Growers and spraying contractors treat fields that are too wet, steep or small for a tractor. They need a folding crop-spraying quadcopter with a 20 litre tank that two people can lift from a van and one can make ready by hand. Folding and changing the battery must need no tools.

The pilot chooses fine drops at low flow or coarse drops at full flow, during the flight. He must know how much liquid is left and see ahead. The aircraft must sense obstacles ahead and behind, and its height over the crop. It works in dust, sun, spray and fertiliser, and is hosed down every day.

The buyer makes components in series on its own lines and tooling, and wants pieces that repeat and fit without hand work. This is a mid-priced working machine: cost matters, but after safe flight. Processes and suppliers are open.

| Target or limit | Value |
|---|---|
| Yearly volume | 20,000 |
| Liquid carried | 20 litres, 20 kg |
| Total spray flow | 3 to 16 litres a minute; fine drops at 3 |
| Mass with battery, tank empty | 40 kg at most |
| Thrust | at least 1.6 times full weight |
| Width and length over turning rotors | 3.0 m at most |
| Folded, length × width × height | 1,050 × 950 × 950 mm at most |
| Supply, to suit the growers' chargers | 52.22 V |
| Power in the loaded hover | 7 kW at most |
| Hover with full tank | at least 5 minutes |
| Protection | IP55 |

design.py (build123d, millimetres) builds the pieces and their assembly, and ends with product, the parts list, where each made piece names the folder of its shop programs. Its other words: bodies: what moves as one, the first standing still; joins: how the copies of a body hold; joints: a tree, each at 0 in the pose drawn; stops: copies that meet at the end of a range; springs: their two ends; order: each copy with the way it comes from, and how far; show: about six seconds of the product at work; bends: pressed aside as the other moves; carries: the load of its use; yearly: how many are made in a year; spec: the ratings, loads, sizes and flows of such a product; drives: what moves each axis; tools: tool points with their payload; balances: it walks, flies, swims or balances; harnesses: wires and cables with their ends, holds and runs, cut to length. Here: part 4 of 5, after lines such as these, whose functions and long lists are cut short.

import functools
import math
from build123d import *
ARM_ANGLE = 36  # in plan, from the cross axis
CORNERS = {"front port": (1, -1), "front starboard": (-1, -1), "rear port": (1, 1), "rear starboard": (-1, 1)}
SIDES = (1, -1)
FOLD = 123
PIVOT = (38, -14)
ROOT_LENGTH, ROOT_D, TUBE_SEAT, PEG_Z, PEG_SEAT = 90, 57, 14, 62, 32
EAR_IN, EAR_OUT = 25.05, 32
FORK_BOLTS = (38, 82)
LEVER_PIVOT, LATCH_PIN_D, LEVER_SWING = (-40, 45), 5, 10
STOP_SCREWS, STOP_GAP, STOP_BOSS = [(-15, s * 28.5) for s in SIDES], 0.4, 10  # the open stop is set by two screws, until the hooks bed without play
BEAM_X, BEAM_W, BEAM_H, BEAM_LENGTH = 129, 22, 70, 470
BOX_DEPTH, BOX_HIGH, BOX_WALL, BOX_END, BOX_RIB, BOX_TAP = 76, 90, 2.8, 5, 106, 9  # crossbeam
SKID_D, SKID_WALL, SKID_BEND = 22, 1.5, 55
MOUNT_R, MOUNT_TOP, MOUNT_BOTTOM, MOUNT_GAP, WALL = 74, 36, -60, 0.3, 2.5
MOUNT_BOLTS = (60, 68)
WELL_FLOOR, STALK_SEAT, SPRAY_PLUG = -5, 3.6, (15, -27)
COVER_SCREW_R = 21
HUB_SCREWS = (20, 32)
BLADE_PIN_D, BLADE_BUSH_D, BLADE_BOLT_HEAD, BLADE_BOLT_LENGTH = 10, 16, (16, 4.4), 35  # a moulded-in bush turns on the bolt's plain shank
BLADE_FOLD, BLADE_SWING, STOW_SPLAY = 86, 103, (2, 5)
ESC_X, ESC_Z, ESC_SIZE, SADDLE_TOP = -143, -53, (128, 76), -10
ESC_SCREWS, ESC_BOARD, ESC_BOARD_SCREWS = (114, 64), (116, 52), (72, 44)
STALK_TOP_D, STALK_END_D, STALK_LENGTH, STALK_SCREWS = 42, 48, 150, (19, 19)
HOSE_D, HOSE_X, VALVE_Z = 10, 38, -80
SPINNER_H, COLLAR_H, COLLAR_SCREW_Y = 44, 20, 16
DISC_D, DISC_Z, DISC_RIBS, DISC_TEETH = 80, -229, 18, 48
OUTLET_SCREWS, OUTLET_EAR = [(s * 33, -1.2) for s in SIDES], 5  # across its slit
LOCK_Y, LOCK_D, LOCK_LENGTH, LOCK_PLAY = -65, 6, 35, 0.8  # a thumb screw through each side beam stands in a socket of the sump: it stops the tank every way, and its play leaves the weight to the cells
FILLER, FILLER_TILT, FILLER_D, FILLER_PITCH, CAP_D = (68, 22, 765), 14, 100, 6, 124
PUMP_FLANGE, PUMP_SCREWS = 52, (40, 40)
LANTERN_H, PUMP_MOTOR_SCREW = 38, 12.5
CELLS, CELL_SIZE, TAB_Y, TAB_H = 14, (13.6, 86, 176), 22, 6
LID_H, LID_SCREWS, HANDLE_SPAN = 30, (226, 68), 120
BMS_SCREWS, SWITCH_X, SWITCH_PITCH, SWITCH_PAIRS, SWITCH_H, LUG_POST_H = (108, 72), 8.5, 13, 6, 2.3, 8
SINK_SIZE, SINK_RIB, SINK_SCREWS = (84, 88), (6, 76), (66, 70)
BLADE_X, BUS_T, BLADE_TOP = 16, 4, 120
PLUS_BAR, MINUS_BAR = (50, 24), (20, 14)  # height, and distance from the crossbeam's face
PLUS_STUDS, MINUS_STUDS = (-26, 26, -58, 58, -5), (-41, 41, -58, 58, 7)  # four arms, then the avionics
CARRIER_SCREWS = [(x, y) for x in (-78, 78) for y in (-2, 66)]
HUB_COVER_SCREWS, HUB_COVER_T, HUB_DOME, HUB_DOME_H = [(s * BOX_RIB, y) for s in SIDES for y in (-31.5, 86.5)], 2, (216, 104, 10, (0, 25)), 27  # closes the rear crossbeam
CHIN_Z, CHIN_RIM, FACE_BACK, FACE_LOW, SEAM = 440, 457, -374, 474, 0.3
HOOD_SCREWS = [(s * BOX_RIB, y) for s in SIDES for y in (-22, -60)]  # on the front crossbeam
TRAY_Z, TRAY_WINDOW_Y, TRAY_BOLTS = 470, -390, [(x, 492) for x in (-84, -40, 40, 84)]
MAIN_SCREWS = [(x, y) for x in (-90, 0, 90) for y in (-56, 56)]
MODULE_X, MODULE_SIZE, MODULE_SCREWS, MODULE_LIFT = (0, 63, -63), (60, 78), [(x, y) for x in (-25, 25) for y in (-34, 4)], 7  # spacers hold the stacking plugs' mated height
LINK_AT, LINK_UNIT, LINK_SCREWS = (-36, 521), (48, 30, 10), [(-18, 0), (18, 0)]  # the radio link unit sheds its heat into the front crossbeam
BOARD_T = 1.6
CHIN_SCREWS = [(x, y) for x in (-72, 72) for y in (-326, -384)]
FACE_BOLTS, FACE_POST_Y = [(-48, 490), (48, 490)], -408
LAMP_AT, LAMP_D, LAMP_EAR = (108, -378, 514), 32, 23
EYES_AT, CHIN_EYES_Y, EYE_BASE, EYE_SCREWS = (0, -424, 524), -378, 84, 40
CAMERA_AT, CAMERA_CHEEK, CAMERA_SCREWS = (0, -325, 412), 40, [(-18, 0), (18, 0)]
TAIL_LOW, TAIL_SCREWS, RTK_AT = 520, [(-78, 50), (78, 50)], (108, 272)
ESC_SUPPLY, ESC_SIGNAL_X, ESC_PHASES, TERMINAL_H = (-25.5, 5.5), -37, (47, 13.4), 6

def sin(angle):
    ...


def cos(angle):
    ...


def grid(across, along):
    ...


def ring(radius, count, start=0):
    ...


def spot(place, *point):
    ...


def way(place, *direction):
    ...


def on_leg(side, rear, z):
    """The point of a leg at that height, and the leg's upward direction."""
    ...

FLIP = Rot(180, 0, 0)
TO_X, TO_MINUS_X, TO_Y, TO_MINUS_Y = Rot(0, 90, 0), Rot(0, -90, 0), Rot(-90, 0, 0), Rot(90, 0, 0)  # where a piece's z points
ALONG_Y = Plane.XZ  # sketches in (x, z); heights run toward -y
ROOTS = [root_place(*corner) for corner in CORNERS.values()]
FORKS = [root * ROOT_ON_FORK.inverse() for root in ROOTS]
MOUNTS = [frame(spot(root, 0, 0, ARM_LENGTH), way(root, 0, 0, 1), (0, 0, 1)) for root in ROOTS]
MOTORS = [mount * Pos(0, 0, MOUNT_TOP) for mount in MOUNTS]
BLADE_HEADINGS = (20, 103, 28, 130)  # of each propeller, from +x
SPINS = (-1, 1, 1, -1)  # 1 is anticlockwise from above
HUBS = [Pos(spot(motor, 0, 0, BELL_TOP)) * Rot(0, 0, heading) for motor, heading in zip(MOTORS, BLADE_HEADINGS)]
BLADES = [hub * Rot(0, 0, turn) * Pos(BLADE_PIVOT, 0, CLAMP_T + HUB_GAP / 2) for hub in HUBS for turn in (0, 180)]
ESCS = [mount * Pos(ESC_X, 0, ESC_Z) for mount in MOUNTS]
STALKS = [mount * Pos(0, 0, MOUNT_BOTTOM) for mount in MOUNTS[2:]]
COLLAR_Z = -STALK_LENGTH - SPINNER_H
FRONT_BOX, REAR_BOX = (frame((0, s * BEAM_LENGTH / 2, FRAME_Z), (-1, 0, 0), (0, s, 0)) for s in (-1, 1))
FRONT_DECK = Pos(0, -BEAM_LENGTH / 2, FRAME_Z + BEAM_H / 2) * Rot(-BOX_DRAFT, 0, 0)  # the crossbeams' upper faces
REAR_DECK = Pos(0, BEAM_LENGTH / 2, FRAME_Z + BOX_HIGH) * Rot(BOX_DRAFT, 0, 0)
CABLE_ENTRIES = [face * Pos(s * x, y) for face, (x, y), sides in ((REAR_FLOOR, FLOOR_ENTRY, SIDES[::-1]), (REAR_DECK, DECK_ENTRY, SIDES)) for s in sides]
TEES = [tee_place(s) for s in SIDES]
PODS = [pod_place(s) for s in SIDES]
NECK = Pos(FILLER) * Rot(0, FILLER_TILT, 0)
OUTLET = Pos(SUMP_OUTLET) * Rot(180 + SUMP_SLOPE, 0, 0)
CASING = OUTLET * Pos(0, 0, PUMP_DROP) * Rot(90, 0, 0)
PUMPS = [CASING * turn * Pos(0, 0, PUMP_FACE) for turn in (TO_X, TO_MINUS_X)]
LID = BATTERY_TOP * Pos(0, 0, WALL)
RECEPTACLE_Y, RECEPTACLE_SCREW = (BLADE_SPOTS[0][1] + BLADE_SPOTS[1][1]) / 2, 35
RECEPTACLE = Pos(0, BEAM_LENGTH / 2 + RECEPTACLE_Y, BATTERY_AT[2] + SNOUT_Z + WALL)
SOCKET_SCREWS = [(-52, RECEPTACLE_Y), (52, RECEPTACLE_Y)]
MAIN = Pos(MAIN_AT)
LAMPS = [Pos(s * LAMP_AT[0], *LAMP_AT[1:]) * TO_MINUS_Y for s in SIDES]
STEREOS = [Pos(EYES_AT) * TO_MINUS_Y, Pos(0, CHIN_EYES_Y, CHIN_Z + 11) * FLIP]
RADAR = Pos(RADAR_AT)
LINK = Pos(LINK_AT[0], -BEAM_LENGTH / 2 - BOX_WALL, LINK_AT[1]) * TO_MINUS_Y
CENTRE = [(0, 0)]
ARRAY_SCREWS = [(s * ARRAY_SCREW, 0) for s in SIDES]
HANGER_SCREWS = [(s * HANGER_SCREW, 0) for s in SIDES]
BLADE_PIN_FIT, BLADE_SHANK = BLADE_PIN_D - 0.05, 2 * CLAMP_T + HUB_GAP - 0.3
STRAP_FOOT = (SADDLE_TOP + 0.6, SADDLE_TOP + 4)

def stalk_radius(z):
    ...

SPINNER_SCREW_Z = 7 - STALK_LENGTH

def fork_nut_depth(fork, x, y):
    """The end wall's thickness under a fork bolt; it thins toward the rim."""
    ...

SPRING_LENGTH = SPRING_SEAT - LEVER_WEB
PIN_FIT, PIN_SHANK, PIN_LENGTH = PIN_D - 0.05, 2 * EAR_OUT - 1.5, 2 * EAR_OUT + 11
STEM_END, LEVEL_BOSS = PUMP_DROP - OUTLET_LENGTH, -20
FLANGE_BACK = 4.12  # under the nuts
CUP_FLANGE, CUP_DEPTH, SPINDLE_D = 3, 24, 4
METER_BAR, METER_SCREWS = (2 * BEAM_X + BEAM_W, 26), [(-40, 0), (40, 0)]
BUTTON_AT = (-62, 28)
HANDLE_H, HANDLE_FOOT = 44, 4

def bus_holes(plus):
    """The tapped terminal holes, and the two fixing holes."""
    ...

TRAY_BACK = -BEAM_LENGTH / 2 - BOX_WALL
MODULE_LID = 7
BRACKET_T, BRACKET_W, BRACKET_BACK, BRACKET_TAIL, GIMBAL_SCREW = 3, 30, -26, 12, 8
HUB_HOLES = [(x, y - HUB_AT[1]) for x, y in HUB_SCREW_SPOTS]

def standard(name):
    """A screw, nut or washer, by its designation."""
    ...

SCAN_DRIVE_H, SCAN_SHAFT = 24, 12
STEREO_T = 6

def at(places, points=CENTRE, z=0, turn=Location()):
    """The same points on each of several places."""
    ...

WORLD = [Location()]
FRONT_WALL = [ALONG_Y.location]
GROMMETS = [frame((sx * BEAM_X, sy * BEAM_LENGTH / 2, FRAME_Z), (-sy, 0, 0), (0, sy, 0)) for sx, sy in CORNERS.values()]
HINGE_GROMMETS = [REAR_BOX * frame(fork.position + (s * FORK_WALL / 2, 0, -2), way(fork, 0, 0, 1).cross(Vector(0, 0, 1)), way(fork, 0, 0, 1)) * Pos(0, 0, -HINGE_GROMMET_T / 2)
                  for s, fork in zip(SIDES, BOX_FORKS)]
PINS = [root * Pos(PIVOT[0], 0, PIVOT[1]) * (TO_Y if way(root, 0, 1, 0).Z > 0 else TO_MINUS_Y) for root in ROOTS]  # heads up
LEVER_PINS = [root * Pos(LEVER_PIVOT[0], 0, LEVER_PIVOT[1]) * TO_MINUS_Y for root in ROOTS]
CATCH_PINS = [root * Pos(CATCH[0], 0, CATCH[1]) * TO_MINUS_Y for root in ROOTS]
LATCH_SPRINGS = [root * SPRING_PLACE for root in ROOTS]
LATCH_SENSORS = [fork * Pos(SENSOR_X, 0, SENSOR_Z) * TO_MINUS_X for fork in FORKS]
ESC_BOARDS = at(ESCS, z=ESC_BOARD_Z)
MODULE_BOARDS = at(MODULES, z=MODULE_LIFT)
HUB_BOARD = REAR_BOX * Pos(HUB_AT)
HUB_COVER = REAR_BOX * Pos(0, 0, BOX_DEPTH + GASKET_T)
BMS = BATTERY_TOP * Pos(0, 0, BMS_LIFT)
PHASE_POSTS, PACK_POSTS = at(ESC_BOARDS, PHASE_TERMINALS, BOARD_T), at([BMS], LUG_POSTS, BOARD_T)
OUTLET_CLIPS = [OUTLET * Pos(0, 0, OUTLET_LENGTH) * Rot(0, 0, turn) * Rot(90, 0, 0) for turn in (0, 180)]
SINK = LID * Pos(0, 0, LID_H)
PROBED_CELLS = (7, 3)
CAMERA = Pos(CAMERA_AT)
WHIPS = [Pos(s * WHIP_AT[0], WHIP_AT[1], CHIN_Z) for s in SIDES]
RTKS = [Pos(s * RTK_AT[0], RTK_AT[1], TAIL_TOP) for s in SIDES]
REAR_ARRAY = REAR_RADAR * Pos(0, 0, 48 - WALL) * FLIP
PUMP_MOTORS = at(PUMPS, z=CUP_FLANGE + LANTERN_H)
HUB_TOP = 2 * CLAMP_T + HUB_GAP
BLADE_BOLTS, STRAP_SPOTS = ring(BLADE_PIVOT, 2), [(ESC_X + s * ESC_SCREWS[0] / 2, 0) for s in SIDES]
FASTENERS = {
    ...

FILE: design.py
    "Fork nut": ("ISO10511 M5", [fork * Pos(x, y, -fork_nut_depth(fork, x, y)) * FLIP for fork in FORKS for x, y in grid(*FORK_BOLTS)]),
    "Hinge washer": ("ISO7089 M6", at(PINS, z=-EAR_OUT, turn=FLIP)),
    "Hinge nut": ("ISO10511 M6", at(PINS, z=-EAR_OUT - 1.6, turn=FLIP)),
    "Sensor screw": ("ISO7380 M3x10", at(LATCH_SENSORS, z=5)),
    "Stop screw": ("ISO4026 M5x10", at(ROOTS, STOP_SCREWS, 10 - STOP_GAP)),
    "Tube screw": ("ISO7380 M5x10", [root * Pos(0, s * PEG_SEAT, PEG_Z) * Rot(s * (0.6 - 90), 0, 0) for root in ROOTS for s in SIDES]),
    "Mount screw": ("ISO4762 M5x50", at(MOUNTS, grid(*MOUNT_BOLTS), WELL_FLOOR, FLIP)),
    "Mount washer": ("ISO7089 M5", at(MOUNTS, grid(*MOUNT_BOLTS), WELL_FLOOR)),
    "Bearing cover screw": ("ISO7380 M3x6", at(MOTORS, ring(COVER_SCREW_R, 3), -2, FLIP)),
    "Hub screw": ("ISO4762 M5x35", at(HUBS, grid(*HUB_SCREWS), HUB_TOP)),
    "Blade nut washer": ("ISO7089 M8", at(HUBS, BLADE_BOLTS, HUB_TOP)),
    "Blade nut": ("ISO10511 M8", at(HUBS, BLADE_BOLTS, HUB_TOP + 1.6)),
    "Strap screw": ("ISO4762 M4x55", at(ESCS, grid(*ESC_SCREWS), STRAP_FOOT[1] - ESC_Z)),
    "Controller board screw": ("ISO7380 M3x8", at(ESC_BOARDS, grid(*ESC_BOARD_SCREWS), BOARD_T)),
    "Phase screw": ("ISO7380 M4x6", at(PHASE_POSTS, z=TERMINAL_H + 1)),
    "Stalk screw": ("TAPPING 2.9x13", at(STALKS, grid(*STALK_SCREWS), STALK_SEAT)),
    "Valve screw": ("ISO7380 M4x10", [stalk * Pos(-stalk_radius(VALVE_Z - 3), 0, VALVE_Z) * TO_MINUS_X for stalk in STALKS]),
    "Atomizer motor screw": ("ISO7380 M3x8", [stalk * Pos(0, s * stalk_radius(SPINNER_SCREW_Z - 2), SPINNER_SCREW_Z) * Rot(-90 * s, 0, 0) for stalk in STALKS for s in SIDES]),
    "Collar screw": ("ISO7380 M3x20", at(STALKS, ring(COLLAR_SCREW_Y, 2, 90), COLLAR_Z - 16, FLIP)),
    "Disc screw": ("ISO7380 M3x8", at(STALKS, z=DISC_Z - 0.8, turn=FLIP)),
    "Pump screw": ("ISO4762 M4x16", at(PUMPS, grid(*PUMP_SCREWS), CUP_FLANGE + 3)),
    "Pump nut": ("ISO10511 M4", at(PUMPS, grid(*PUMP_SCREWS), -FLANGE_BACK, FLIP)),
    "Outlet screw": ("ISO4762 M4x16", at(OUTLET_CLIPS[:1], OUTLET_SCREWS, MOUNT_GAP + OUTLET_EAR)),
    "Outlet nut": ("ISO10511 M4", at(OUTLET_CLIPS[1:], OUTLET_SCREWS, MOUNT_GAP + OUTLET_EAR)),
    "Pump motor screw": ("ISO7380 M3x8", at(PUMP_MOTORS, ring(PUMP_MOTOR_SCREW, 2), -WALL, FLIP)),
    "Lid screw": ("TAPPING 3.5x16", at([LID], grid(*LID_SCREWS), 3)),
    "Heat sink screw": ("ISO7380 M3x8", at([SINK], grid(*SINK_SCREWS), -WALL, FLIP)),
    "Battery board screw": ("TAPPING 2.9x9.5", at([BMS], grid(*BMS_SCREWS), BOARD_T)),
    "Lug screw": ("ISO7380 M6x8", at(PACK_POSTS, z=LUG_POST_H + 1)),
    "Handle bolt": ("ISO7380 M5x14", at([LID], ring(HANDLE_SPAN / 2, 2), LID_H - WALL, FLIP)),
    "Handle nut": ("ISO10511 M5", at([LID], ring(HANDLE_SPAN / 2, 2), LID_H + HANDLE_FOOT + 0.03, Rot(0, 0, 90))),
    "Receptacle screw": ("ISO7380 M3x8", at([RECEPTACLE], ring(RECEPTACLE_SCREW, 2), -WALL, FLIP)),
    "Socket cap screw": ("ISO7380 M4x8", at([REAR_DECK], SOCKET_SCREWS, WALL)),
    "Carrier screw": ("TAPPING 3.5x13", at([REAR_BOX], CARRIER_SCREWS, 0, FLIP)),
    "Bus bar screw": ("TAPPING 3.5x13", at([REAR_BOX], bus_holes(True)[1], PLUS_BAR[1] + BUS_T) + at([REAR_BOX], bus_holes(False)[1], MINUS_BAR[1] + BUS_T)),
    "Terminal screw": ("ISO7380 M4x6", at([REAR_BOX], bus_holes(True)[0], PLUS_BAR[1] + BUS_T + 1) + at([REAR_BOX], bus_holes(False)[0], MINUS_BAR[1] + BUS_T + 1)),
    "Hub board screw": ("TAPPING 2.9x9.5", at([HUB_BOARD], HUB_HOLES, BOARD_T)),
    "Hub cover screw": ("ISO7380 M3x8", at([HUB_COVER], HUB_COVER_SCREWS, HUB_COVER_T)),
    "Rear cover screw": ("ISO7380 M4x8", at([REAR_DECK], TAIL_SCREWS, WALL)),
    "Top cover screw": ("ISO7380 M4x8", at([FRONT_DECK], HOOD_SCREWS, WALL)),
    "Nose frame bolt": ("ISO7380 M5x14", at(FRONT_WALL, TRAY_BOLTS, BEAM_LENGTH / 2, FLIP)),
    "Nose frame nut": ("ISO10511 M5", at(FRONT_WALL, TRAY_BOLTS, 3.32 - TRAY_BACK)),
    "Distribution board screw": ("TAPPING 2.9x9.5", at([MAIN], MAIN_SCREWS, BOARD_T)),
    "Module screw": ("TAPPING 2.9x25", at(MODULE_BOARDS, MODULE_SCREWS, BOARD_T + MODULE_LID)),
    "Link screw": ("ISO7380 M3x8", at([LINK], LINK_SCREWS, -BOX_WALL, FLIP)),
    "Bottom cover screw": ("TAPPING 3.5x9.5", at(WORLD, CHIN_SCREWS, TRAY_Z - WALL, FLIP)),
    "Front cover bolt": ("ISO7380 M4x10", at(FRONT_WALL, FACE_BOLTS, WALL - FACE_POST_Y)),
    "Lamp screw": ("TAPPING 2.9x13", at(LAMPS, ring(LAMP_EAR, 2, 90), -3, FLIP)),
    "Stereo camera screw": ("TAPPING 2.9x13", at(STEREOS, ring(EYE_SCREWS / 2, 2), -STEREO_T, FLIP)),
    "Camera bracket screw": ("ISO7380 M3x6", at([CAMERA], CAMERA_SCREWS, CHIN_Z + WALL - CAMERA_AT[2])),
    "Gimbal screw": ("ISO7380 M3x8", at([CAMERA * TO_X], ring(GIMBAL_SCREW, 2, 90), CAMERA_CHEEK + BRACKET_T)),
    "Antenna nut": ("ISO4035 M6", at(WHIPS, z=WALL) + at(RTKS, z=-WALL, turn=FLIP)),
    "Button nut": ("ISO4035 M12x0.75", at([LID], [BUTTON_AT], LID_H - WALL, FLIP)),
}


def copies(piece, places):
    return [place * piece for place in places]


def fasteners(name):
    designation, places = FASTENERS[name]
    return copies(standard(designation), places)


# ---------------------------------------------------------------- pieces

BLACK, GREY, SLATE, COATED = "#1d1f22 plastic", "#8d959d plastic", "#4c535b plastic", "#1b1c1e paint"
NYLON, DIE_CAST = "PA6-GF30", "aluminium A380"


def thread(male, d, pitch, start, end):
    return {"male": male, "d": d, "pitch": pitch, "from": start, "to": end}


def tapped(points, d, start, end, on=Location()):
    return [thread(False, d, {3: 0.5, 4: 0.7, 6: 1}[d], spot(on, x, y, start), spot(on, x, y, end)) for x, y in points]


def made(material, finish, *names, **more):
    return {name: {"folder": name.lower().replace(" ", "_"), "material": material, "finish": finish, **more} for name in names}


def bought(what, material, finish, grams, **more):
    return {"bought": what, "material": material, "finish": finish, "grams": grams, **more}


MOTOR_KIT = "frameless outrunner motor 100 x 28, 36 slots 42 poles, 59 rpm/V, 52 V 4600 W peak"
PUMP_MOTOR = "sealed brushless motor 62 x 30 with driver and M12 socket, 11000 rpm, 52 V 150 W"
ATOMIZER_MOTOR = "sealed brushless motor 48 x 44 with driver and slinger, 52 V 130 W"
COUPLING = "magnetic coupling 35 x 20, 0.3 N m, encapsulated"
GIMBAL = "one-axis gimbal camera with direct-drive motor and magnetic angle sensor, 12 V 4 W"
FRONT_SCANNER, REAR_SCANNER = (f"rotating phased-array radar {size} with direct-drive scan motor and rotary coupler, 12 V 10 W" for size in ("88 x 134", "62 x 168"))
TUBE = "roll-wrapped carbon tube 50 x 2, cut and drilled to order"

PIECES = {
    **made(DIE_CAST, COATED, "Front crossbeam", "Rear crossbeam", "Hinge fork", "Arm root", "Latch lever", "Motor base", "Motor bell", "Controller case", "Module cover", "Battery heat sink"),
    **made("aluminium 6063-T6", COATED, "Side beam", "Leg socket"),
    **made("aluminium 6061-T6", COATED, "Port skid", "Starboard skid", "Crossbar", "Blade clamp"),
    **made("aluminium 5052-H32", COATED, "Meter bar", "Camera bracket"),
    **made("stainless steel 304", "stainless steel", "Latch spring"),
    **made("bolt steel 23MnB4", "zinc steel", "Hinge pin", threads=[thread(True, 6, 1, (0, 0, -PIN_SHANK - 1.5), (0, 0, -PIN_LENGTH))]),
    **made("bolt steel 23MnB4", "zinc steel", "Blade bolt", threads=[thread(True, 8, 1.25, (0, 0, -BLADE_SHANK - 1.7), (0, 0, -BLADE_BOLT_LENGTH))]),

    **made("stainless steel 420", "stainless steel", "Motor shaft"),
    **made("copper", "copper", "Plus bar", "Minus bar", "Cell link"),
    **made(NYLON, BLACK, "Upper mount", "Lower mount", "Controller saddle", "Saddle strap", "Bearing cover", "Tee half A", "Tee half B", "Radar hanger",
           "Atomizer stalk", "Pump lantern", "Magnet carrier", "Nose frame", "Battery handle", "Battery catch", "Outlet clip"),
    **made(NYLON, "#3a3e44 plastic", "Blade CW", "Blade CCW"),
    **made("TPU", BLACK, "Arm cradle"),  # a hard grade, 64 Shore D
    **made("PP-GF30", BLACK, "Pump cup", "Impeller", "Feed collar"),
    **made("PP-GF30", BLACK, "Pump casing", threads=[thread(False, 12, 1.5, (0, 0, LEVEL_BOSS), (0, 0, -9))]),
    **made("acetal (POM)", BLACK, "Spray disc", "Disc cover"),
    **made("HDPE", "#e4e0de plastic", "Tank"),
    **made("PP", "#2c2f33 plastic", "Tank cap"),
    **made("PP", "white plastic", "Strainer"),
    **made("ASA", GREY, "Top cover", "Rear cover"),
    **made("ASA", "#66707b plastic", "Bottom cover", "Front radome", "Rear radome"),
    **made("ASA", SLATE, "Front cover"),
    **made("ASA", BLACK, "Radar plinth", "Rear radar base", "Antenna pod half"),
    **made("PC-ABS V0", SLATE, "Battery case", "Board carrier", "Hub cover"),
    **made("PC-ABS V0", GREY, "Battery lid"),
    **made("PBT-GF30 V0", BLACK, "Bus carrier", "Socket cap"),
    **made("PC", "clear", "Lamp lens"),
    **made("PVC", BLACK, "Cable duct"),
    **made("rubber EPDM", "black rubber", "Foot pad", "Beam grommet", "Edge grommet", "Blank grommet", "Hinge grommet", "Lead grommet", "Supply grommet"),
    **made("rubber FKM", "black rubber", "Cap gasket", "Strainer gasket", "Outlet gasket", "Collar gasket"),
    **made("silicone", "grey rubber", "Controller gasket", "Module gasket", "Thermal pad", "Switch pad"),  # the pads are ceramic-filled
    **made("foam", "black foam", "Cell foam", "Hub gasket"),  # closed-cell
    **made("FR4", "green plastic", "Controller board", "Distribution board", "Avionics board", "Spray board", "Radio board", "Hub board", "Battery board"),
    "Port tube": bought(TUBE, "carbon fibre", "#17181a plastic", 312),
    "Starboard tube": bought(TUBE + ", other hand", "carbon fibre", "#17181a plastic", 312),
    "Stator": bought(MOTOR_KIT, "electrical steel", "copper", 860),
    "Magnet ring": bought(MOTOR_KIT, "steel", "blackened steel", 435),
    "Bearing outer ring": {"bought": "BEARING 6002"},  # sealed, 2RS; balls and seals are drawn with this ring
    "Bearing inner ring": {"bought": "BEARING 6002"},
    "Shaft circlip": bought("shaft circlip DIN 471 15 x 1, groove 14.3 x 1.1", "spring steel", "blackened steel", 0.8, flexible=True),
    "Hinge bush": bought("flanged plain bush ISO 3547, 8 x 10 x 7.5, flange 15, bronze-backed and self-lubricating", "bronze", "bronze", 2.2),  # drawn at its fitted size
    "Hose clip": bought("P-clip DIN 3016, 10 x 12, for M4", "stainless steel", "blackened steel", 4),
    "Cable grommet": bought("membrane grommet for an 8 mm hole, seals on 1 to 4 mm", "rubber EPDM", "black rubber", 0.4),
    "Outlet filter": bought("thimble filter 20 x 50, stainless mesh 0.2 mm", "PP", "white plastic", 6),
    "Tank lock screw": bought("knurled thumb screw DIN 653 M6 x 35, with a locking patch", "stainless steel", "blackened steel", 24,
                              threads=[thread(True, LOCK_D, 1, (0, 0, 0), (0, 0, -LOCK_LENGTH))]),
    "Phase terminal": bought("solder terminal with M4 thread, 85 A (REDCUBE 74650194)", "brass", "brass", 4, threads=tapped(CENTRE, 4, TERMINAL_H, 0.6)),
    "Lug post": bought("press-fit terminal with M6 thread, 36 pins, 250 A", "brass", "brass", 17, threads=tapped(CENTRE, 6, LUG_POST_H, 0.6)),
    "Leg plug": bought("ribbed end plug for tube 22 x 1.5", "LDPE", BLACK, 1.2),  # drawn with its ribs pressed flat
    "Lever pin": bought("centre-grooved pin ISO 8743, 5 x 26", "stainless steel", "stainless steel", 4),  # drawn without its grooves
    "Catch pin": bought("centre-grooved pin ISO 8742, 6 x 26", "stainless steel", "stainless steel", 5.8),  # likewise
    "Nose insert": {"bought": "INSERT M4x6"},  # knurled, and pressed in hot
    "Pump seal": {"bought": "ORING 40x2", "material": "rubber FKM"},
    "Load cell shim": bought("shim ring 4 x 8 x 0.35", "stainless steel", "stainless steel", 0.1),
    "Hub spacer": bought("spacer sleeve 5.3 x 10 x 15", "aluminium", "aluminium", 2.3),
    "Mount sleeve": bought("spacer sleeve 5.3 x 8 x 39.7", "aluminium", "aluminium", 3),
    "Mount pin": {"bought": "ISO2338 6x70", "finish": "stainless steel"},
    "Bearing spring": bought("wave washer for bearing preload 15.4 x 20, 2.5 free, 70 N at 1.5", "spring steel", "blackened steel", 0.4),  # drawn as the ring that it fills
    "Blade bush": bought("knurled mould-in bush 10 x 16 x 13", "bronze", "bronze", 14),
    "Blade washer": bought("ptfe washer 10.2 x 32 x 1", "PTFE", "white plastic", 1.6),
    "Disc washer": bought("large washer ISO 7093 M3, 3.2 x 9 x 0.8", "stainless steel", "stainless steel", 0.35),
    "Atomizer motor": bought(ATOMIZER_MOTOR, "aluminium", COATED, 218, threads=tapped(ring(COLLAR_SCREW_Y, 2, 90), 3, -SPINNER_H, 7 - SPINNER_H)
                             + [t for s in SIDES for t in tapped([(0, SPINNER_SCREW_Z + STALK_LENGTH)], 3, s * 21.3, s * 14, ALONG_Y.location)]),
    "Atomizer rotor": bought(ATOMIZER_MOTOR, "stainless steel", "stainless steel", 27, threads=tapped(CENTRE, 3, DISC_Z + 0.3, DISC_Z + 10)),
    "Spray valve": bought("solenoid valve 2/2, closed at rest, 6 mm bore, 52 V 5 W", "PP", BLACK, 85, threads=tapped(CENTRE, 4, -19.6, -9.6, TO_X)),
    "Feed elbow": bought("barbed stem elbow 9 x 8", "PP", "white plastic", 4),
    "Vent valve": bought("umbrella valve 19 mm", "silicone", "black rubber", 0.5),
    "Pump motor": bought(PUMP_MOTOR, "aluminium", COATED, 310, threads=tapped(ring(PUMP_MOTOR_SCREW, 2), 3, 0, 7)),
    "Pump rotor": bought(PUMP_MOTOR, "stainless steel", "stainless steel", 6),
    "Drive magnet": bought(COUPLING, "NdFeB", "nickel", 42),
    "Impeller magnet": bought(COUPLING, "PP", BLACK, 22),
    "Pump spindle": bought("ceramic pump spindle 4 x 66 with thrust collar", "ceramic", "white plastic", 3.7),
    "Impeller bush": bought("flanged mould-in pump bush 4 x 6 x 27.5, flange 10, resin-impregnated carbon graphite", "graphite", BLACK, 0.9),
    "Flow meter": bought("two-channel electromagnetic flow meter, 12 V 1 W", "PP", BLACK, 260, threads=tapped(METER_SCREWS, 4, 0, -10)),
    "Level sensor": bought("optical level sensor M12 with seal and M8 socket, 3.3 V 0.1 W", "PPSU", BLACK, 12, threads=[thread(True, 12, 1.5, (0, 0, 0), (0, 0, 9))]),
    "Load cell": bought("beam load cell 50 kg, 3.3 V", "aluminium", "aluminium", 22),
    "Latch sensor": bought("flat inductive sensor 22 x 8, 4 mm range on all metals, open collector, 12 V 0.1 W", "PBT", BLACK, 4),
    "Cell": bought("lithium pouch cell 3.73 V 15.5 Ah, 13.6 x 86 x 176, copper tabs", "copper", "aluminium", 385),  # the material is that of its tabs
    "Battery fuse": bought("slow-blow battery fuse 250 A 70 V, copper weld tabs", "copper", BLACK, 6),  # the material is that of its tabs
    "Battery receptacle": bought("blade receptacle, two floating poles 60 V 200 A and four data pads", "PBT", BLACK, 95, threads=tapped(ring(RECEPTACLE_SCREW, 2), 3, 0, 8)),
    "Signal contacts": bought("sealed block of four sprung contacts with lead, 1 A", "PBT", BLACK, 3),
    "Cell thermistor": bought("thermistor probe, 10k NTC, with leads", "epoxy", BLACK, 0.5),
    "Power button": bought("sealed momentary push button 12 mm with red and green ring lamp, 24 V 0.2 A", "aluminium", "aluminium", 6, threads=[thread(True, 12, 0.75, (0, 0, 0), (0, 0, -10))]),
    "Front radar drive": bought(FRONT_SCANNER, "aluminium", COATED, 150, threads=tapped(ARRAY_SCREWS, 4, 0, 9)),
    "Front radar array": bought(FRONT_SCANNER, "FR4", "green plastic", 180),
    "Rear radar drive": bought(REAR_SCANNER, "aluminium", COATED, 110, threads=tapped(ARRAY_SCREWS, 4, 0, 9)),
    "Rear radar array": bought(REAR_SCANNER, "FR4", "green plastic", 170),
    "Link unit": bought("potted video and control air unit, 2.4 and 5.8 GHz, with encoder, serial port, lead and four U.FL sockets, 12 V 7 W", "aluminium", "aluminium", 32, threads=tapped(LINK_SCREWS, 3, 0, 7)),
    "Feed fuse": bought("bolt-on fuse 20 A 70 V, M4 tab and lead", "PBT", BLACK, 5),
    "Module spacer": bought("spacer sleeve 3.2 x 5 x 7", "PA6-GF30", BLACK, 0.1),
    "Ground radar": bought("radar altimeter, 12 V 3 W", "ASA", SLATE, 110, threads=tapped(HANGER_SCREWS, 4, 0, -9)),
    "Stereo camera": bought("stereo camera module, 84 mm base, 5 V 2 W", "aluminium", BLACK, 50),
    "Spotlight": bought("sealed LED spotlight 32 mm, 12 V 5 W", "aluminium", "chrome", 35),
    "Gimbal motor": bought(GIMBAL, "aluminium", COATED, 35, threads=tapped(ring(GIMBAL_SCREW, 2, 90), 3, CAMERA_CHEEK, CAMERA_CHEEK - 8, TO_X)),
    "Pilot camera": bought(GIMBAL, "PC", SLATE, 70),
    "Whip antenna": bought("whip antenna 2.4 and 5.8 GHz, M6 stud", "ABS", BLACK, 14, threads=[thread(True, 6, 1, (0, 0, 0), (0, 0, 9))]),
    "Satellite antenna": bought("helical RTK antenna, M6 stud", "ASA", GREY, 35, threads=[thread(True, 6, 1, (0, 0, 0), (0, 0, -8))]),
    "Leg antenna": bought("patch antenna 2.4 and 5.8 GHz, self-adhesive", "ABS", BLACK, 8),
    **{name: {"bought": designation, "finish": "stainless steel"} for name, (designation, _) in FASTENERS.items()},
}


# ---------------------------------------------------------------- bodies, joints and joins

def share(k, *pieces):
    """The copies that belong to the k-th of several like units; (name, count) where it has more than one."""
    counted = [piece if isinstance(piece, tuple) else (piece, 1) for piece in pieces]
    return [f"{name}-{k * count + i + 1}" for name, count in counted for i in range(count)]


def one(k, name):
    return f"{name}-{k + 1}"


def tube_of(k):
    return one(k // 2, ("Port tube", "Starboard tube")[k % 2])


def blades_of(k):
    return share(k // 2, ("Blade CCW" if SPINS[k] > 0 else "Blade CW", 2))


def face_grommets(k):
    return [one(k, "Beam grommet"), one(k % 2, ("Edge grommet", "Blank grommet")[k // 2])]


def hinge(name, on, place, axis=(0, 0, 1), **more):
    return {"name": name, "type": "hinge", "on": on, "moves": name, "at": place.position, "axis": way(place, *axis), **more}


def joined(k, *pairs):
    return [[a, b, how] for first, second, how in pairs for a in share(k, first) for b in share(k, second)]


def stowed(k, turns=0):
    """The joint values at which a propeller's hub stands across its arm, and both blades lie along it."""
    corner, (sx, sy) = list(CORNERS.items())[k]
    across = math.degrees(math.atan2(sy * sin(ARM_ANGLE), sx * cos(ARM_ANGLE))) + 90 - sx * sy * STOW_SPLAY[sy > 0]
    return {f"{corner} rotor": round(SPINS[k] * (across - BLADE_HEADINGS[k])) % 360 + 360 * turns, f"{corner} blade 1": BLADE_FOLD, f"{corner} blade 2": -BLADE_FOLD}


def freed(k):
    """What is done before an arm folds; a rear arm follows the front arm of its side."""
    corners = list(CORNERS)
    first = {**freed(k - 2), f"{corners[k - 2]} arm": FOLD} if k >= 2 else {}
    return {**first, **stowed(k), f"{corners[k]} latch": LEVER_SWING}


# "weld" is ultrasonic between plastics and by laser on the cells' tabs; "glue" on a round metal seat is retaining compound
BODIES, JOINTS, STOPS, SPRINGS, DRIVES = {"frame": []}, [], [], [], []
JOINS = joined(0, ("Tank", ("Load cell", 3), "rests"), ("Battery case", ("Battery catch", 2), "snap"), ("Rear radome", "Rear radar base", "weld"),
               (("Nose insert", 2), "Nose frame", "press"), ("Strainer", "Strainer gasket", "rests"),
               ("Strainer gasket", "Tank", "rests"), ("Outlet clip", "Pump casing", "clamp"), ("Outlet clip", "Tank", "clamp"), ("Outlet filter", "Pump casing", "press"), ("Battery fuse", "Cell", "weld"),
               ("Switch pad", "Battery heat sink", "glue"), ("Signal contacts", "Socket cap", "glue"), (("Lug post", 2), "Battery board", "press"),
               (("Hinge grommet", 2), "Rear crossbeam", "press"), (("Cable grommet", 4), "Rear crossbeam", "snap"))
JOINS += [[one(k, "Cell link"), one(k + i, "Cell"), "weld"] for k in range(CELLS - 1) for i in (0, 1)]
JOINS += [[one(k, "Cell"), one(k + 1, "Cell"), "glue"] for k in range(CELLS - 1)] + [[f"Cell-{CELLS // 2}", "Battery case-1", "glue"]]  # the stack swells outward from its middle
JOINS += [["Cell foam-1", f"Cell-{CELLS}", "glue"], ["Cell foam-2", "Cell-1", "glue"]] + [[one(i, "Cell thermistor"), one(k, "Cell"), "glue"] for i, k in enumerate(PROBED_CELLS)]

for k, corner in enumerate(CORNERS):
    arm, latch, rotor = (f"{corner} {part}" for part in ("arm", "latch", "rotor"))
    BODIES[arm] = [tube_of(k), *share(k, "Arm root", ("Hinge bush", 2), "Lever pin", "Latch spring", ("Tube screw", 2), ("Stop screw", 2), "Upper mount", "Lower mount",
                                      "Mount pin", ("Mount sleeve", 4), ("Mount screw", 4), ("Mount washer", 4), "Supply grommet", ("Phase terminal", 3), ("Phase screw", 3),
                                      "Motor base", "Stator", ("Bearing outer ring", 2), "Bearing cover", ("Bearing cover screw", 3), "Controller saddle", ("Saddle strap", 2),
                                      ("Strap screw", 4), "Lead grommet", "Controller gasket", "Controller case", "Thermal pad", "Controller board", ("Controller board screw", 4), "Lamp lens")]
    BODIES[latch] = share(k, "Latch lever")
    BODIES[rotor] = share(k, "Motor bell", "Magnet ring", "Motor shaft", "Shaft circlip", "Bearing spring", ("Bearing inner ring", 2), ("Blade clamp", 2), ("Hub spacer", 4), ("Hub screw", 4),
                          ("Blade bolt", 2), ("Blade nut washer", 2), ("Blade nut", 2), ("Blade washer", 4))
    JOINTS += [hinge(arm, "frame", ROOTS[k] * Pos(PIVOT[0], 0, PIVOT[1]), (0, 1, 0), range=[0, FOLD], after=freed(k),
                     holds_by=share(k, "Latch lever", "Catch pin")),
               hinge(latch, arm, LEVER_PINS[k], (0, 0, -1), range=[0, LEVER_SWING]),
               hinge(rotor, arm, HUBS[k], (0, 0, SPINS[k]))]
    STOPS += [{"joint": arm, "at": 0, "between": [one(2 * k, "Stop screw"), one(k, "Hinge fork")]}, {"joint": arm, "at": FOLD, "between": [tube_of(k), one(k % 2, "Arm cradle")]},
              {"joint": latch, "at": 0, "between": share(k, "Latch lever", "Catch pin")}, {"joint": latch, "at": LEVER_SWING, "between": share(k, "Latch lever", "Arm root")}]
    SPRINGS.append({"copy": one(k, "Latch spring"), "from": [arm, LATCH_SPRINGS[k].position], "to": [latch, spot(LATCH_SPRINGS[k], 0, 0, SPRING_LENGTH)]})
    DRIVES.append({"joint": rotor, "by": share(k, "Stator", "Magnet ring"), "rated": 8, "peak": 16, "speed": 3080 * 6})
    for i, wing in enumerate(blades_of(k)):
        name = f"{corner} blade {i + 1}"
        BODIES[name] = [wing, one(2 * k + i, "Blade bush")]
        JOINS.append([*BODIES[name], "overmould"])
        JOINTS.append(hinge(name, rotor, BLADES[2 * k + i], range=[-BLADE_SWING, BLADE_SWING], holds_by=[one(4 * k + 2 * i, "Blade washer"), wing]))
    JOINS += joined(k, (("Hinge bush", 2), "Arm root", "press"), ("Lever pin", "Arm root", "press"), ("Catch pin", "Hinge fork", "press"), ("Stator", "Motor base", "glue"),
                    ("Magnet ring", "Motor bell", "press"), (("Phase terminal", 3), "Controller board", "solder"),
                    (("Bearing outer ring", 2), "Motor base", "press"), (("Bearing inner ring", 2), "Motor shaft", "glue"), ("Motor shaft", "Motor bell", "press"),
                    ("Lamp lens", "Controller case", "glue"), ("Thermal pad", "Controller case", "glue"), ("Lead grommet", "Controller saddle", "glue"), ("Supply grommet", "Controller saddle", "glue"))
    JOINS += [[tube_of(k), one(k, "Arm root"), "glue"], [one(k, "Leg plug"), ("Port skid-1", "Starboard skid-1")[k // 2], "press"]]
    JOINS += [[grommet, ("Front crossbeam-1", "Rear crossbeam-1")[k // 2], "press"] for grommet in face_grommets(k)]

for k, side in enumerate(("port", "starboard")):
    disc, pump = f"{side} atomizer", f"{side} pump"
    BODIES[f"rear {side} arm"] += share(k, "Atomizer stalk", ("Stalk screw", 4), "Spray valve", "Valve screw", "Atomizer motor", ("Atomizer motor screw", 2), "Collar gasket", "Feed collar",
                                        ("Collar screw", 2), "Feed elbow")
    BODIES[disc] = share(k, "Atomizer rotor", "Spray disc", "Disc cover", "Disc washer", "Disc screw")
    BODIES[pump] = share(k, "Pump rotor", "Magnet carrier", "Drive magnet", "Impeller magnet", "Impeller", "Impeller bush")  # the two halves of the magnetic coupling as one body
    JOINTS += [hinge(disc, f"rear {side} arm", STALKS[k] * Pos(0, 0, COLLAR_Z), (0, 0, -1)), hinge(pump, "frame", PUMP_MOTORS[k], (0, 0, SIDES[k]))]
    DRIVES += [{"joint": disc, "by": share(k, "Atomizer motor", "Atomizer rotor"), "rated": 0.08, "peak": 0.2, "speed": 15000 * 6},  # finest drops to 1.9 litres a minute; coarse ones, at 3600 rpm, to 8
               {"joint": pump, "by": share(k, "Pump motor", "Pump rotor"), "rated": 0.12, "peak": 0.25, "speed": 11000 * 6}]  # 19 m/s at the vanes: 1.9 bar shut off, about 1.4 at 8 litres a minute
    JOINS += joined(k, ("Disc cover", "Spray disc", "weld"), ("Feed elbow", "Feed collar", "snap"), ("Pump spindle", "Pump cup", "press"), ("Impeller magnet", "Impeller", "weld"),
                    ("Impeller", "Impeller bush", "overmould"), ("Drive magnet", "Magnet carrier", "glue"), ("Magnet carrier", "Pump rotor", "glue"), ("Leg antenna", "Antenna pod half", "glue"))

BODIES["tank cap"] = ["Tank cap-1", "Cap gasket-1", "Vent valve-1"]
JOINTS.append(hinge("tank cap", "frame", NECK, type="screw", pitch=FILLER_PITCH, range=[0, 360], comes_out=True, holds_by=["Cap gasket-1", "Strainer-1"]))
BODIES["camera tilt"] = ["Pilot camera-1"]
JOINTS.append(hinge("camera tilt", "frame", CAMERA, (1, 0, 0), range=[-15, 90]))
DRIVES.append({"joint": "camera tilt", "by": ["Gimbal motor-1", "Pilot camera-1"], "rated": 0.03, "peak": 0.06, "speed": 90})
for end, place in (("Front", RADAR), ("Rear", REAR_ARRAY)):
    scan = f"{end.lower()} radar scan"
    BODIES[scan] = [f"{end} radar array-1"]
    JOINTS.append(hinge(scan, "frame", place * Pos(0, 0, SCAN_DRIVE_H)))
    DRIVES.append({"joint": scan, "by": [f"{end} radar drive-1", f"{end} radar array-1"], "rated": 0.02, "peak": 0.05, "speed": 900 * 6})


# ---------------------------------------------------------------- order of assembly

UP, DOWN, FORE, AFT, PORT, STARBOARD = (0, 0, 1), (0, 0, -1), (0, -1, 0), (0, 1, 0), (1, 0, 0), (-1, 0, 0)


def put(names, side=UP, travel=60, on=Location()):
    """One step for each copy or group, all from the same side."""
    return [{"put": [name], "from": way(on, *side), "travel": travel} for name in ([names] if isinstance(names, str) else names)]


def fasten(*names, k=0, of=1, clear=None):
    """The k-th share of these fasteners, each along its own axis; clear: the move that brings them there."""
    steps = []
    for name in names:
        designation, places = FASTENERS[name]
        count, by_side = len(places) // of, {}
        for i in range(k * count, (k + 1) * count):
            by_side.setdefault(tuple(round(v, 5) for v in way(places[i], *UP)), []).append(one(i, name))
        length = float(designation.partition("x")[2] or 7)
        travel = max(length, 7) + 3
        steps += [{"put": batch, **({"path": [Vector(side) * travel, *clear]} if clear else {"from": side, "travel": travel})} for side, batch in by_side.items()]
    return steps


def group(name, *steps):
    return [{"group": name, "steps": [step for some in steps for step in some]}]


def motor_steps(k):
    lower, upper = ({"put": share(2 * k + i, "Bearing outer ring", "Bearing inner ring"), "from": side, "travel": 20} for i, side in enumerate((DOWN, UP)))
    return [*group(f"bell {k + 1}", put(share(k, "Motor bell", "Motor shaft"), UP, 80), put(one(k, "Magnet ring"), DOWN)),
            *group(f"motor {k + 1}", put(share(k, "Motor base", "Stator")), [lower, upper], put([one(k, "Bearing spring"), f"@bell {k + 1}"], UP, 70), put(share(k, "Shaft circlip", "Bearing cover"), DOWN, 15),
                   fasten("Bearing cover screw", k=k, of=4), put(one(k, "Upper mount"), DOWN))]


def atomizer_steps(k):
    stalk = STALKS[k]
    return [*group(f"disc {k + 1}", put(share(k, "Spray disc", "Disc cover"))),
            *group(f"atomizer {k + 1}", put(one(k, "Atomizer stalk")), put(one(k, "Spray valve"), PORT, 60, stalk), [{"put": share(k, "Atomizer motor", "Atomizer rotor"), "from": DOWN, "travel": 30}],
                   put(share(k, "Collar gasket", "Feed collar"), DOWN), put(one(k, "Feed elbow"), PORT, 20, stalk), fasten("Valve screw", "Atomizer motor screw", "Collar screw", k=k, of=2),
                   put([f"@disc {k + 1}", one(k, "Disc washer")], DOWN, 30), fasten("Disc screw", k=k, of=2), put(one(k + 2, "Lower mount")), fasten("Stalk screw", k=k, of=2))]


def arm_steps(k):
    """The controller is wired to its motor and closed on the bench; then the two go on the tube from below and above, and the supply leads are drawn through it."""
    root, rear = ROOTS[k], k >= 2
    return [*motor_steps(k), *(atomizer_steps(k - 2) if rear else []),
            *group(f"saddle {k + 1}", put(share(k, "Controller saddle", "Supply grommet"), DOWN)),
            *group(f"controller board {k + 1}", put(share(k, "Controller board", ("Phase terminal", 3)))),
            *group(f"controller {k + 1}", put([*share(k, "Controller case", "Thermal pad", "Controller gasket"), f"@controller board {k + 1}"]), fasten("Controller board screw", k=k, of=4),
                   put(one(k, "Lamp lens"), DOWN), put(one(k, "Lead grommet")), fasten("Phase screw", k=k, of=4), put(f"@saddle {k + 1}")),
            *group(f"arm {k + 1}", put(one(k, "Arm root")), put(one(2 * k, "Hinge bush"), UP, 20, PINS[k]), put(one(2 * k + 1, "Hinge bush"), DOWN, 20, PINS[k]),
                   fasten("Stop screw", k=k, of=4), put(tube_of(k), UP, 130, root), fasten("Tube screw", k=k, of=4)),
            *put(f"@arm {k + 1}", UP, 80, root), *put(one(k, "Hinge pin"), UP, 80, PINS[k]), *fasten("Hinge washer", "Hinge nut", k=k, of=4),
            *put(share(k, "Latch spring", "Latch lever"), STARBOARD, 40, root), *put(one(k, "Lever pin"), UP, 40, LEVER_PINS[k]),
            *put(one(k, "Mount pin"), UP, 80), *put(f"@motor {k + 1}"), *put(f"@controller {k + 1}", DOWN), *put(share(k, ("Saddle strap", 2))), *fasten("Strap screw", k=k, of=4),
            *put([*share(k, ("Mount sleeve", 4)), f"@atomizer {k - 1}" if rear else one(k, "Lower mount"), *share(k, ("Mount washer", 4))], DOWN, 70),
            *fasten("Mount screw", k=k, of=4)]


def propeller_steps(k):
    washers, plates, wings = share(k, ("Blade washer", 4)), share(k, ("Blade clamp", 2)), [f"blade {2 * k + i + 1}" for i in (0, 1)]
    return [*(step for name, wing, bush in zip(wings, blades_of(k), share(k, ("Blade bush", 2))) for step in group(name, put([bush, wing]))),
            *group(f"propeller {k + 1}", put(plates[0]), put(share(k, ("Blade bolt", 2)), DOWN),
                   put([*washers[::2], *(f"@{name}" for name in wings), *washers[1::2], *share(k, ("Hub spacer", 4)), plates[1]]), fasten("Blade nut washer", "Blade nut", k=k, of=4)),
            *put(f"@propeller {k + 1}"), *fasten("Hub screw", k=k, of=4)]


def pump_groups(k):
    return [*group(f"wet end {k + 1}", put(share(k, "Impeller bush", "Impeller", "Impeller magnet"), UP, 30, PUMPS[k]), put(one(k, "Pump spindle"), DOWN, 50, PUMPS[k]), put(one(k, "Pump cup"), UP, 40, PUMPS[k])),
            *group(f"pump drive {k + 1}", [{"put": share(k, "Pump motor", "Pump rotor")}], put(one(k, "Pump lantern"), DOWN, 30, PUMPS[k]), fasten("Pump motor screw", k=k, of=2),
                   put(share(k, "Magnet carrier", "Drive magnet"), DOWN, 50, PUMPS[k]))]


def pump_steps(k):
    pump, corners = PUMPS[k], grid(*PUMP_SCREWS)
    nuts = [step for nut, (x, _) in zip(share(k, ("Pump nut", 4)), corners) for step in put(nut, Vector(x, 0).normalized(), 20, pump)]
    screws = [{"put": [screw], "path": [way(pump, 0, 0, 19), way(pump, x, 0, 0)]} for screw, (x, _) in zip(share(k, ("Pump screw", 4)), corners)]  # in from the side, under the motor
    return put([one(k, "Pump seal"), f"@wet end {k + 1}", f"@pump drive {k + 1}"], UP, 50, pump) + nuts + screws


ORDER = [
    *put("Rear crossbeam-1"), *put(["Side beam-1", "Side beam-2", "Front crossbeam-1"], FORE), *fasten("Beam screw"),
    *(step for k, place in enumerate(GROMMETS) for step in put(face_grommets(k), UP, 90, place)),
    *(step for name, places in (("Hinge grommet", HINGE_GROMMETS), ("Cable grommet", CABLE_ENTRIES)) for k, place in enumerate(places) for step in put(one(k, name), UP, 20, place)),
    *put(["Leg socket-1", "Leg socket-2", "Arm cradle-1"], PORT), *put(["Leg socket-3", "Leg socket-4", "Arm cradle-2"], STARBOARD),
    *put(["Port skid-1", "Starboard skid-1", *share(0, ("Foot pad", 4))], DOWN, 90), *put(share(0, ("Leg plug", 4))),
    *fasten("Leg bolt", "Leg nut", "Cradle bolt", "Cradle nut", "Pad bolt", "Pad nut"),
    *(step for k in (0, 1) for step in put(one(k, "Antenna pod half"), UP, 30, PODS[k]) + put([one(k, "Leg antenna"), one(k + 2, "Antenna pod half")], DOWN, 30, PODS[k])),
    *fasten("Pod screw", "Pod nut"),
    *group("rear radar", put("Rear radar base-1"), [{"put": ["Rear radar drive-1", "Rear radar array-1"], "from": STARBOARD, "travel": 60}], fasten("Array screw", k=1, of=2),
           put(["Rear radome-1", "Radar hanger-1"], STARBOARD, 140), fasten("Rear radome screw")),
    *group("ground radar", put(["Ground radar-1", "Radar hanger-2"], PORT), fasten("Ground radar screw")),
    *group("crossbar", put(["Crossbar-1", "@rear radar", "@ground radar"], STARBOARD, 300), fasten("Hanger bolt", "Hanger nut")),
    *put("Tee half A-1", UP, 30, TEES[0]), *put("Tee half B-2", DOWN, 30, TEES[1]), *put(["@crossbar", "Tee half B-1"], DOWN, 40, TEES[0]), *put("Tee half A-2", UP, 30, TEES[1]),
    *fasten("Tee screw", "Tee nut"),
    *(step for k in range(4) for step in put(one(k, "Hinge fork"), UP, 40, FORKS[k]) + put(one(k, "Catch pin"), UP, 30, CATCH_PINS[k]) + put(one(k, "Latch sensor"), UP, 20, LATCH_SENSORS[k])),
    *fasten("Fork bolt", "Fork nut", "Sensor screw"),
    *put("Bus carrier-1", AFT, 90), *fasten("Carrier screw"),
    *({"put": [bar], "path": [[0, 2, 0], [0, 0, -34], [0, 80, 0]]} for bar in ("Minus bar-1", "Plus bar-1")),
    *group("socket", put(["Socket cap-1", "Signal contacts-1"], DOWN)), *put("@socket"), *put("Feed fuse-1", AFT),
    *fasten("Socket cap screw", "Bus bar screw", "Terminal screw"), *put("Hub board-1", AFT), *fasten("Hub board screw"),
    *put("Battery catch-1", STARBOARD), *put("Battery catch-2", PORT), *fasten("Rail bolt", "Rail nut"),
    *put(share(0, ("Load cell shim", 2), ("Load cell", 3), ("Hose clip", 2))), *fasten("Load cell screw", "Hose clip screw"),
    *put(["Cable duct-1", "Cable duct-2", "Meter bar-1", "Flow meter-1"], DOWN, 30), *fasten("Duct screw", "Meter bar screw", "Meter screw"),
    *put("Link unit-1", FORE, 90), *fasten("Link screw"),
    *put(["Nose frame-1", "Nose insert-1", "Nose insert-2"], FORE, 90), *fasten("Nose frame bolt"), *put(share(0, ("Nose frame nut", 4)), FORE, 130),
    *group("electronics", put(["Distribution board-1", *share(0, ("Module gasket", 3), ("Module spacer", 12)), "Avionics board-1", "Spray board-1", "Radio board-1", *share(0, ("Module cover", 3))])),
    {"put": ["@electronics"], "path": [[0, 0, 25], [0, -180, 0]]}, *fasten("Distribution board screw", "Module screw", clear=[(0, 0, 25), (0, -170, 0)]),
    *(step for k in range(4) for step in arm_steps(k)),
    *pump_groups(0), *pump_groups(1),
    *group("pumps", put(["Pump casing-1", "Outlet gasket-1", "Outlet filter-1"], DOWN, 30, OUTLET), put("Level sensor-1", DOWN, 20, CASING), pump_steps(0), pump_steps(1)),
    *group("cap", put(["Tank cap-1", "Vent valve-1", "Cap gasket-1"], DOWN, 30, NECK)),
    *group("strainer", put(["Strainer-1", "Strainer gasket-1"], DOWN, 60, NECK)),
    *group("tank", put("Tank-1"), put("@pumps", UP, 70, OUTLET), *(put(one(k, "Outlet clip"), UP, 50, half) for k, half in enumerate(OUTLET_CLIPS)),
           fasten("Outlet screw", "Outlet nut"), put("@strainer", UP, 70, NECK),
           [{"put": ["@cap"], "from": way(NECK, *UP), "travel": 20, "lead": FILLER_PITCH, "at": FILLER}]),
    *put("@tank", UP, 520), *put("Tank lock screw-1", PORT, 35), *put("Tank lock screw-2", STARBOARD, 35),
    *group("chin", put(["Bottom cover-1", "Stereo camera-2"]), fasten("Stereo camera screw", k=1, of=2), put(["Whip antenna-1", "Whip antenna-2", "Camera bracket-1"], DOWN),
           [{"put": ["Gimbal motor-1", "Pilot camera-1"], "from": DOWN, "travel": 50}], fasten("Camera bracket screw", "Gimbal screw"), fasten("Antenna nut", of=2)),
    *put("@chin", DOWN, 140), *fasten("Bottom cover screw"),
    *group("face", put(["Front cover-1", "Stereo camera-1", "Spotlight-1", "Spotlight-2"], AFT, 70), fasten("Stereo camera screw", of=2), fasten("Lamp screw")),
    *put("@face", FORE, 70), *fasten("Front cover bolt"),
    *group("front radar", put("Radar plinth-1"), [{"put": ["Front radar drive-1", "Front radar array-1"], "from": UP, "travel": 60}], fasten("Array screw", of=2)),
    *put(["Top cover-1", "@front radar", "Front radome-1"], UP, 150), *fasten("Top cover screw", "Radome screw"),
    *put(["Hub gasket-1", "Hub cover-1"], AFT), *fasten("Hub cover screw"),
    *group("tail", put(["Rear cover-1", "Satellite antenna-1", "Satellite antenna-2"]), fasten("Antenna nut", k=1, of=2)), *put("@tail", UP, 150), *fasten("Rear cover screw"),
    *(step for k in range(4) for step in propeller_steps(k)),
    *group("battery lid", put(["Battery lid-1", "Battery heat sink-1", "Battery handle-1", "Power button-1"]), put(share(0, ("Handle nut", 2)), AFT, 20),
           fasten("Handle bolt", "Button nut", "Heat sink screw"), put("Switch pad-1", DOWN)),
    *group("cell stack", put(share(0, ("Cell", CELLS)), PORT), put(share(0, ("Cell link", CELLS - 1), "Battery fuse", ("Cell thermistor", 2)))),
    *group("battery board", put(share(0, "Battery board", ("Lug post", 2)))),
    *group("battery", put(["Battery case-1", "@cell stack", *share(0, ("Cell foam", 2)), "Battery receptacle-1"], UP, 220), fasten("Receptacle screw"),
           put(["Board carrier-1", "@battery board"]), fasten("Battery board screw", "Lug screw"), put("@battery lid"), fasten("Lid screw")),
    *put("@battery", UP, 300),
]


# ---------------------------------------------------------------- show

def both_sides(joint, value):
    return {joint.format(side): value for side in ("port", "starboard")}


STOWED = {joint: value for k in range(4) for joint, value in stowed(k, turns=4).items()}
SPRAYING = {joint: value for joint, value in STOWED.items() if joint.endswith("rotor")} | both_sides("{} atomizer", 2880) | both_sides("{} pump", 2880)

SHOW = [
    {"light": True, "seconds": 0.1},
    {"move": {**SPRAYING, "camera tilt": 60, "front radar scan": 720, "rear radar scan": 720}, "seconds": 3, "steady": True},
    {"move": {**STOWED, **both_sides("front {} latch", LEVER_SWING), "camera tilt": 0}, "seconds": 0.8},
    {"move": both_sides("front {} arm", FOLD) | both_sides("rear {} latch", LEVER_SWING), "seconds": 1.2},
    {"move": both_sides("rear {} arm", FOLD), "seconds": 1.2},
]


# ---------------------------------------------------------------- wiring and hoses
# VBAT, 52 V, 130 A in the hover and 350 A for seconds: cells, 250 A fuse, battery board (its button or a short circuit breaks the minus lead), receptacle, bus bars.
#   Each rotor motor: AWG8 pair from the bars to its controller board, three AWG10 phases; commands over a CAN bus that serves the rotors alone.
#   All else, 13 A: a 20 A fuse on the plus bar, then the hub board's five fuses.
# VSPRAY1 and 2, fused at 4 A: each side's atomizer motor and spray valve. VHUB, 1 A: the hub's converters for the rear radars and latch sensors.
# VAUX, 8 A, through the trunk: the pumps, each behind 4 A on the spray board, and five 12 V 1 A converters for radar (10 W), lamps (10), cameras (8.5), link (7) and sensors (2.5).
# VFLY, 2 A, through the trunk: the converter of the flight controller and its satellite receivers (2 W), which VAUX backs up through a diode.

CAN, ROTOR_CAN = ["GND", "CANH", "CANL"], ["GND", "ROTOR_H", "ROTOR_L"]
TRUNK_FEEDS, TRUNK_BUSES = ["VAUX", "VAUX", "VAUX", "VFLY", "GND", "GND", "GND", "GND"], [*CAN[1:], *ROTOR_CAN[1:]]
LINK_NETS = ["+12V_LINK", "GND", "LINK_TX", "LINK_RX", "VIDEO_P", "VIDEO_N"]
PACK_DATA, BUTTON_NETS = ["DATA_PLUS", "DATA_MINUS", "PACK_TX", "PACK_RX"], ["CELL1", "BUTTON", "RED", "GREEN", "GND"]
TAPS = ["GND", *(f"CELL{k}" for k in range(1, CELLS)), "PACK"]
SENSE_PLUGS = {"J3": [*TAPS[-2::-2], "GND", "HEAT"], "J5": [*TAPS[2::2], "CELL10", "HEAT3"]}  # the taps of one row of links, then a thermistor
CORE_COLOURS = ["white", "blue", "yellow", "green", "brown", "violet"]
JWPF_CONTACT = {"amps": 3, "mm2": 0.34}  # the sealed plugs in the nose, with AWG22


def through(place, *points):
    return [spot(place, *point) for point in points]


def lead(on, place, point, out, by="lead", **more):
    return {"on": on, "by": by, "at": spot(place, *point), "out": way(place, *out).normalized(), **more}


def socket(board_copy, ref, **more):
    rating = JWPF_CONTACT if board_copy.startswith(("Distribution", "Avionics", "Spray")) else {}
    return {"board": board_copy, "ref": ref, "keyed": "colour and label", **rating, **more}


def hold(place, point, along, **more):
    return {"at": spot(place, *point), "along": way(place, *along).normalized(), **more}


def taped(on, point, along):
    return hold(Location(), point, along, by="tape", on=on)


def entry(k):
    return hold(CABLE_ENTRIES[k], (0, 0, -1), UP, by=one(k, "Cable grommet"))


def leg_tie(s, rear, z, outward, d):
    """A tie round a leg at that height, and a cable of that diameter on that side of it."""
    centre, up = on_leg(s, rear, z)
    return hold(Location(), centre + outward * ((SKID_D + d) / 2 + 0.1), up, tie="Port skid-1" if s > 0 else "Starboard skid-1")


def stud(plus, k, out):
    x, (y, z) = (PLUS_STUDS[k], PLUS_BAR) if plus else (MINUS_STUDS[k], MINUS_BAR)
    return lead("Plus bar-1" if plus else "Minus bar-1", REAR_BOX, (x, y, z + BUS_T), (*out, 0), "ring M4", row=AFT, mm2=10 if k < 4 else 1.5)  # lugs R8-4 and R1.25-4


def core(net, pin, amps):
    """Its colour, and its current."""
    return ["black", amps] if net == "GND" else ["red", amps] if net.startswith(("+", "VAUX", "VFLY", "VSPRAY", "VPUMP")) else [CORE_COLOURS[pin - 1], 0.05]


def cable(kind, start, end, nets, amps=0.05):
    return {"kind": f"{len(nets)}x{kind} cable", "from": start, "to": end, "cores": [[net, str(pin), str(pin), *core(net, pin, amps)] for pin, net in enumerate(nets, 1)]}


def thin_wires(nets, amps=0.05):
    return [[net, f"start.{pin}", f"end.{pin}", f"AWG26 {colour} PTFE", load] for pin, net in enumerate(nets, 1) for colour, load in [core(net, pin, amps)]]


def harness(name, after, ends, runs, **more):
    return {"name": name[0].upper() + name[1:], "after": after, "ends": ends, "runs": runs, **more}


def pigtail(name, after, unit, plug, route, nets, amps=0.05, kind="0.08 screened", **more):
    """A sealed unit's own cable, to its socket."""
    return harness(name, after, {"unit": unit, "plug": plug}, [["unit", *route, "plug"]], cables=[cable(kind, "unit", "plug", nets, amps)], **more)


def hose(name, after, start, end, route, **more):  # each "fitting" is the hose pushed over its spigot under an ear clamp
    return harness(name, after, {"start": start, "end": end}, [["start", *route, "end"]], cables=[{"kind": "black PU hose 10x7.5", "finish": "black rubber", "d": HOSE_D, "from": "start", "to": "end"}], **more)


def coax(name, after, unit, plug, route, **more):  # a dab of silicone locks and seals each plug
    return harness(name, after, {"unit": unit, "plug": plug}, [["unit", *route, "plug"]], cables=[{"kind": "coax", "d": 1.37, "from": "unit", "to": "plug"}], **more)


def link_port(side, high):
    return lead("Link unit-1", LINK, (side * 19, high, LINK_UNIT[2]), UP, "U.FL", exit=(side, 0, 0), keyed="label")


def spray_wires(n, unit, start, first_pin=1):
    nets, amps = {"atomizer": ([f"VSPRAY{n}", "GND", f"SPIN{n}", f"TACHO{n}"], 2.5), "valve": ([f"VSPRAY{n}", f"COIL{n}"], 0.1)}[unit]
    return [[net, f"{start}.{first_pin + i}", f"{unit}.{i + 1}", f"AWG20 {colour} PTFE", load] for i, net in enumerate(nets) for colour, load in [core(net, i + 1, amps)]]


def spray_plug(k, unit, out, **more):
    """One half of a sealed inline pair, on edge on the floor of a rear motor mount."""
    s, housing, half = {"atomizer": (-1, "Superseal 4", 13), "valve": (1, "Superseal 2", 7)}[unit]
    return lead(one(k, "Lower mount"), MOUNTS[k], (s * SPRAY_PLUG[0], SPRAY_PLUG[1], MOUNT_BOTTOM + STALK_SEAT + WALL + half), out, housing, row=UP, **more)
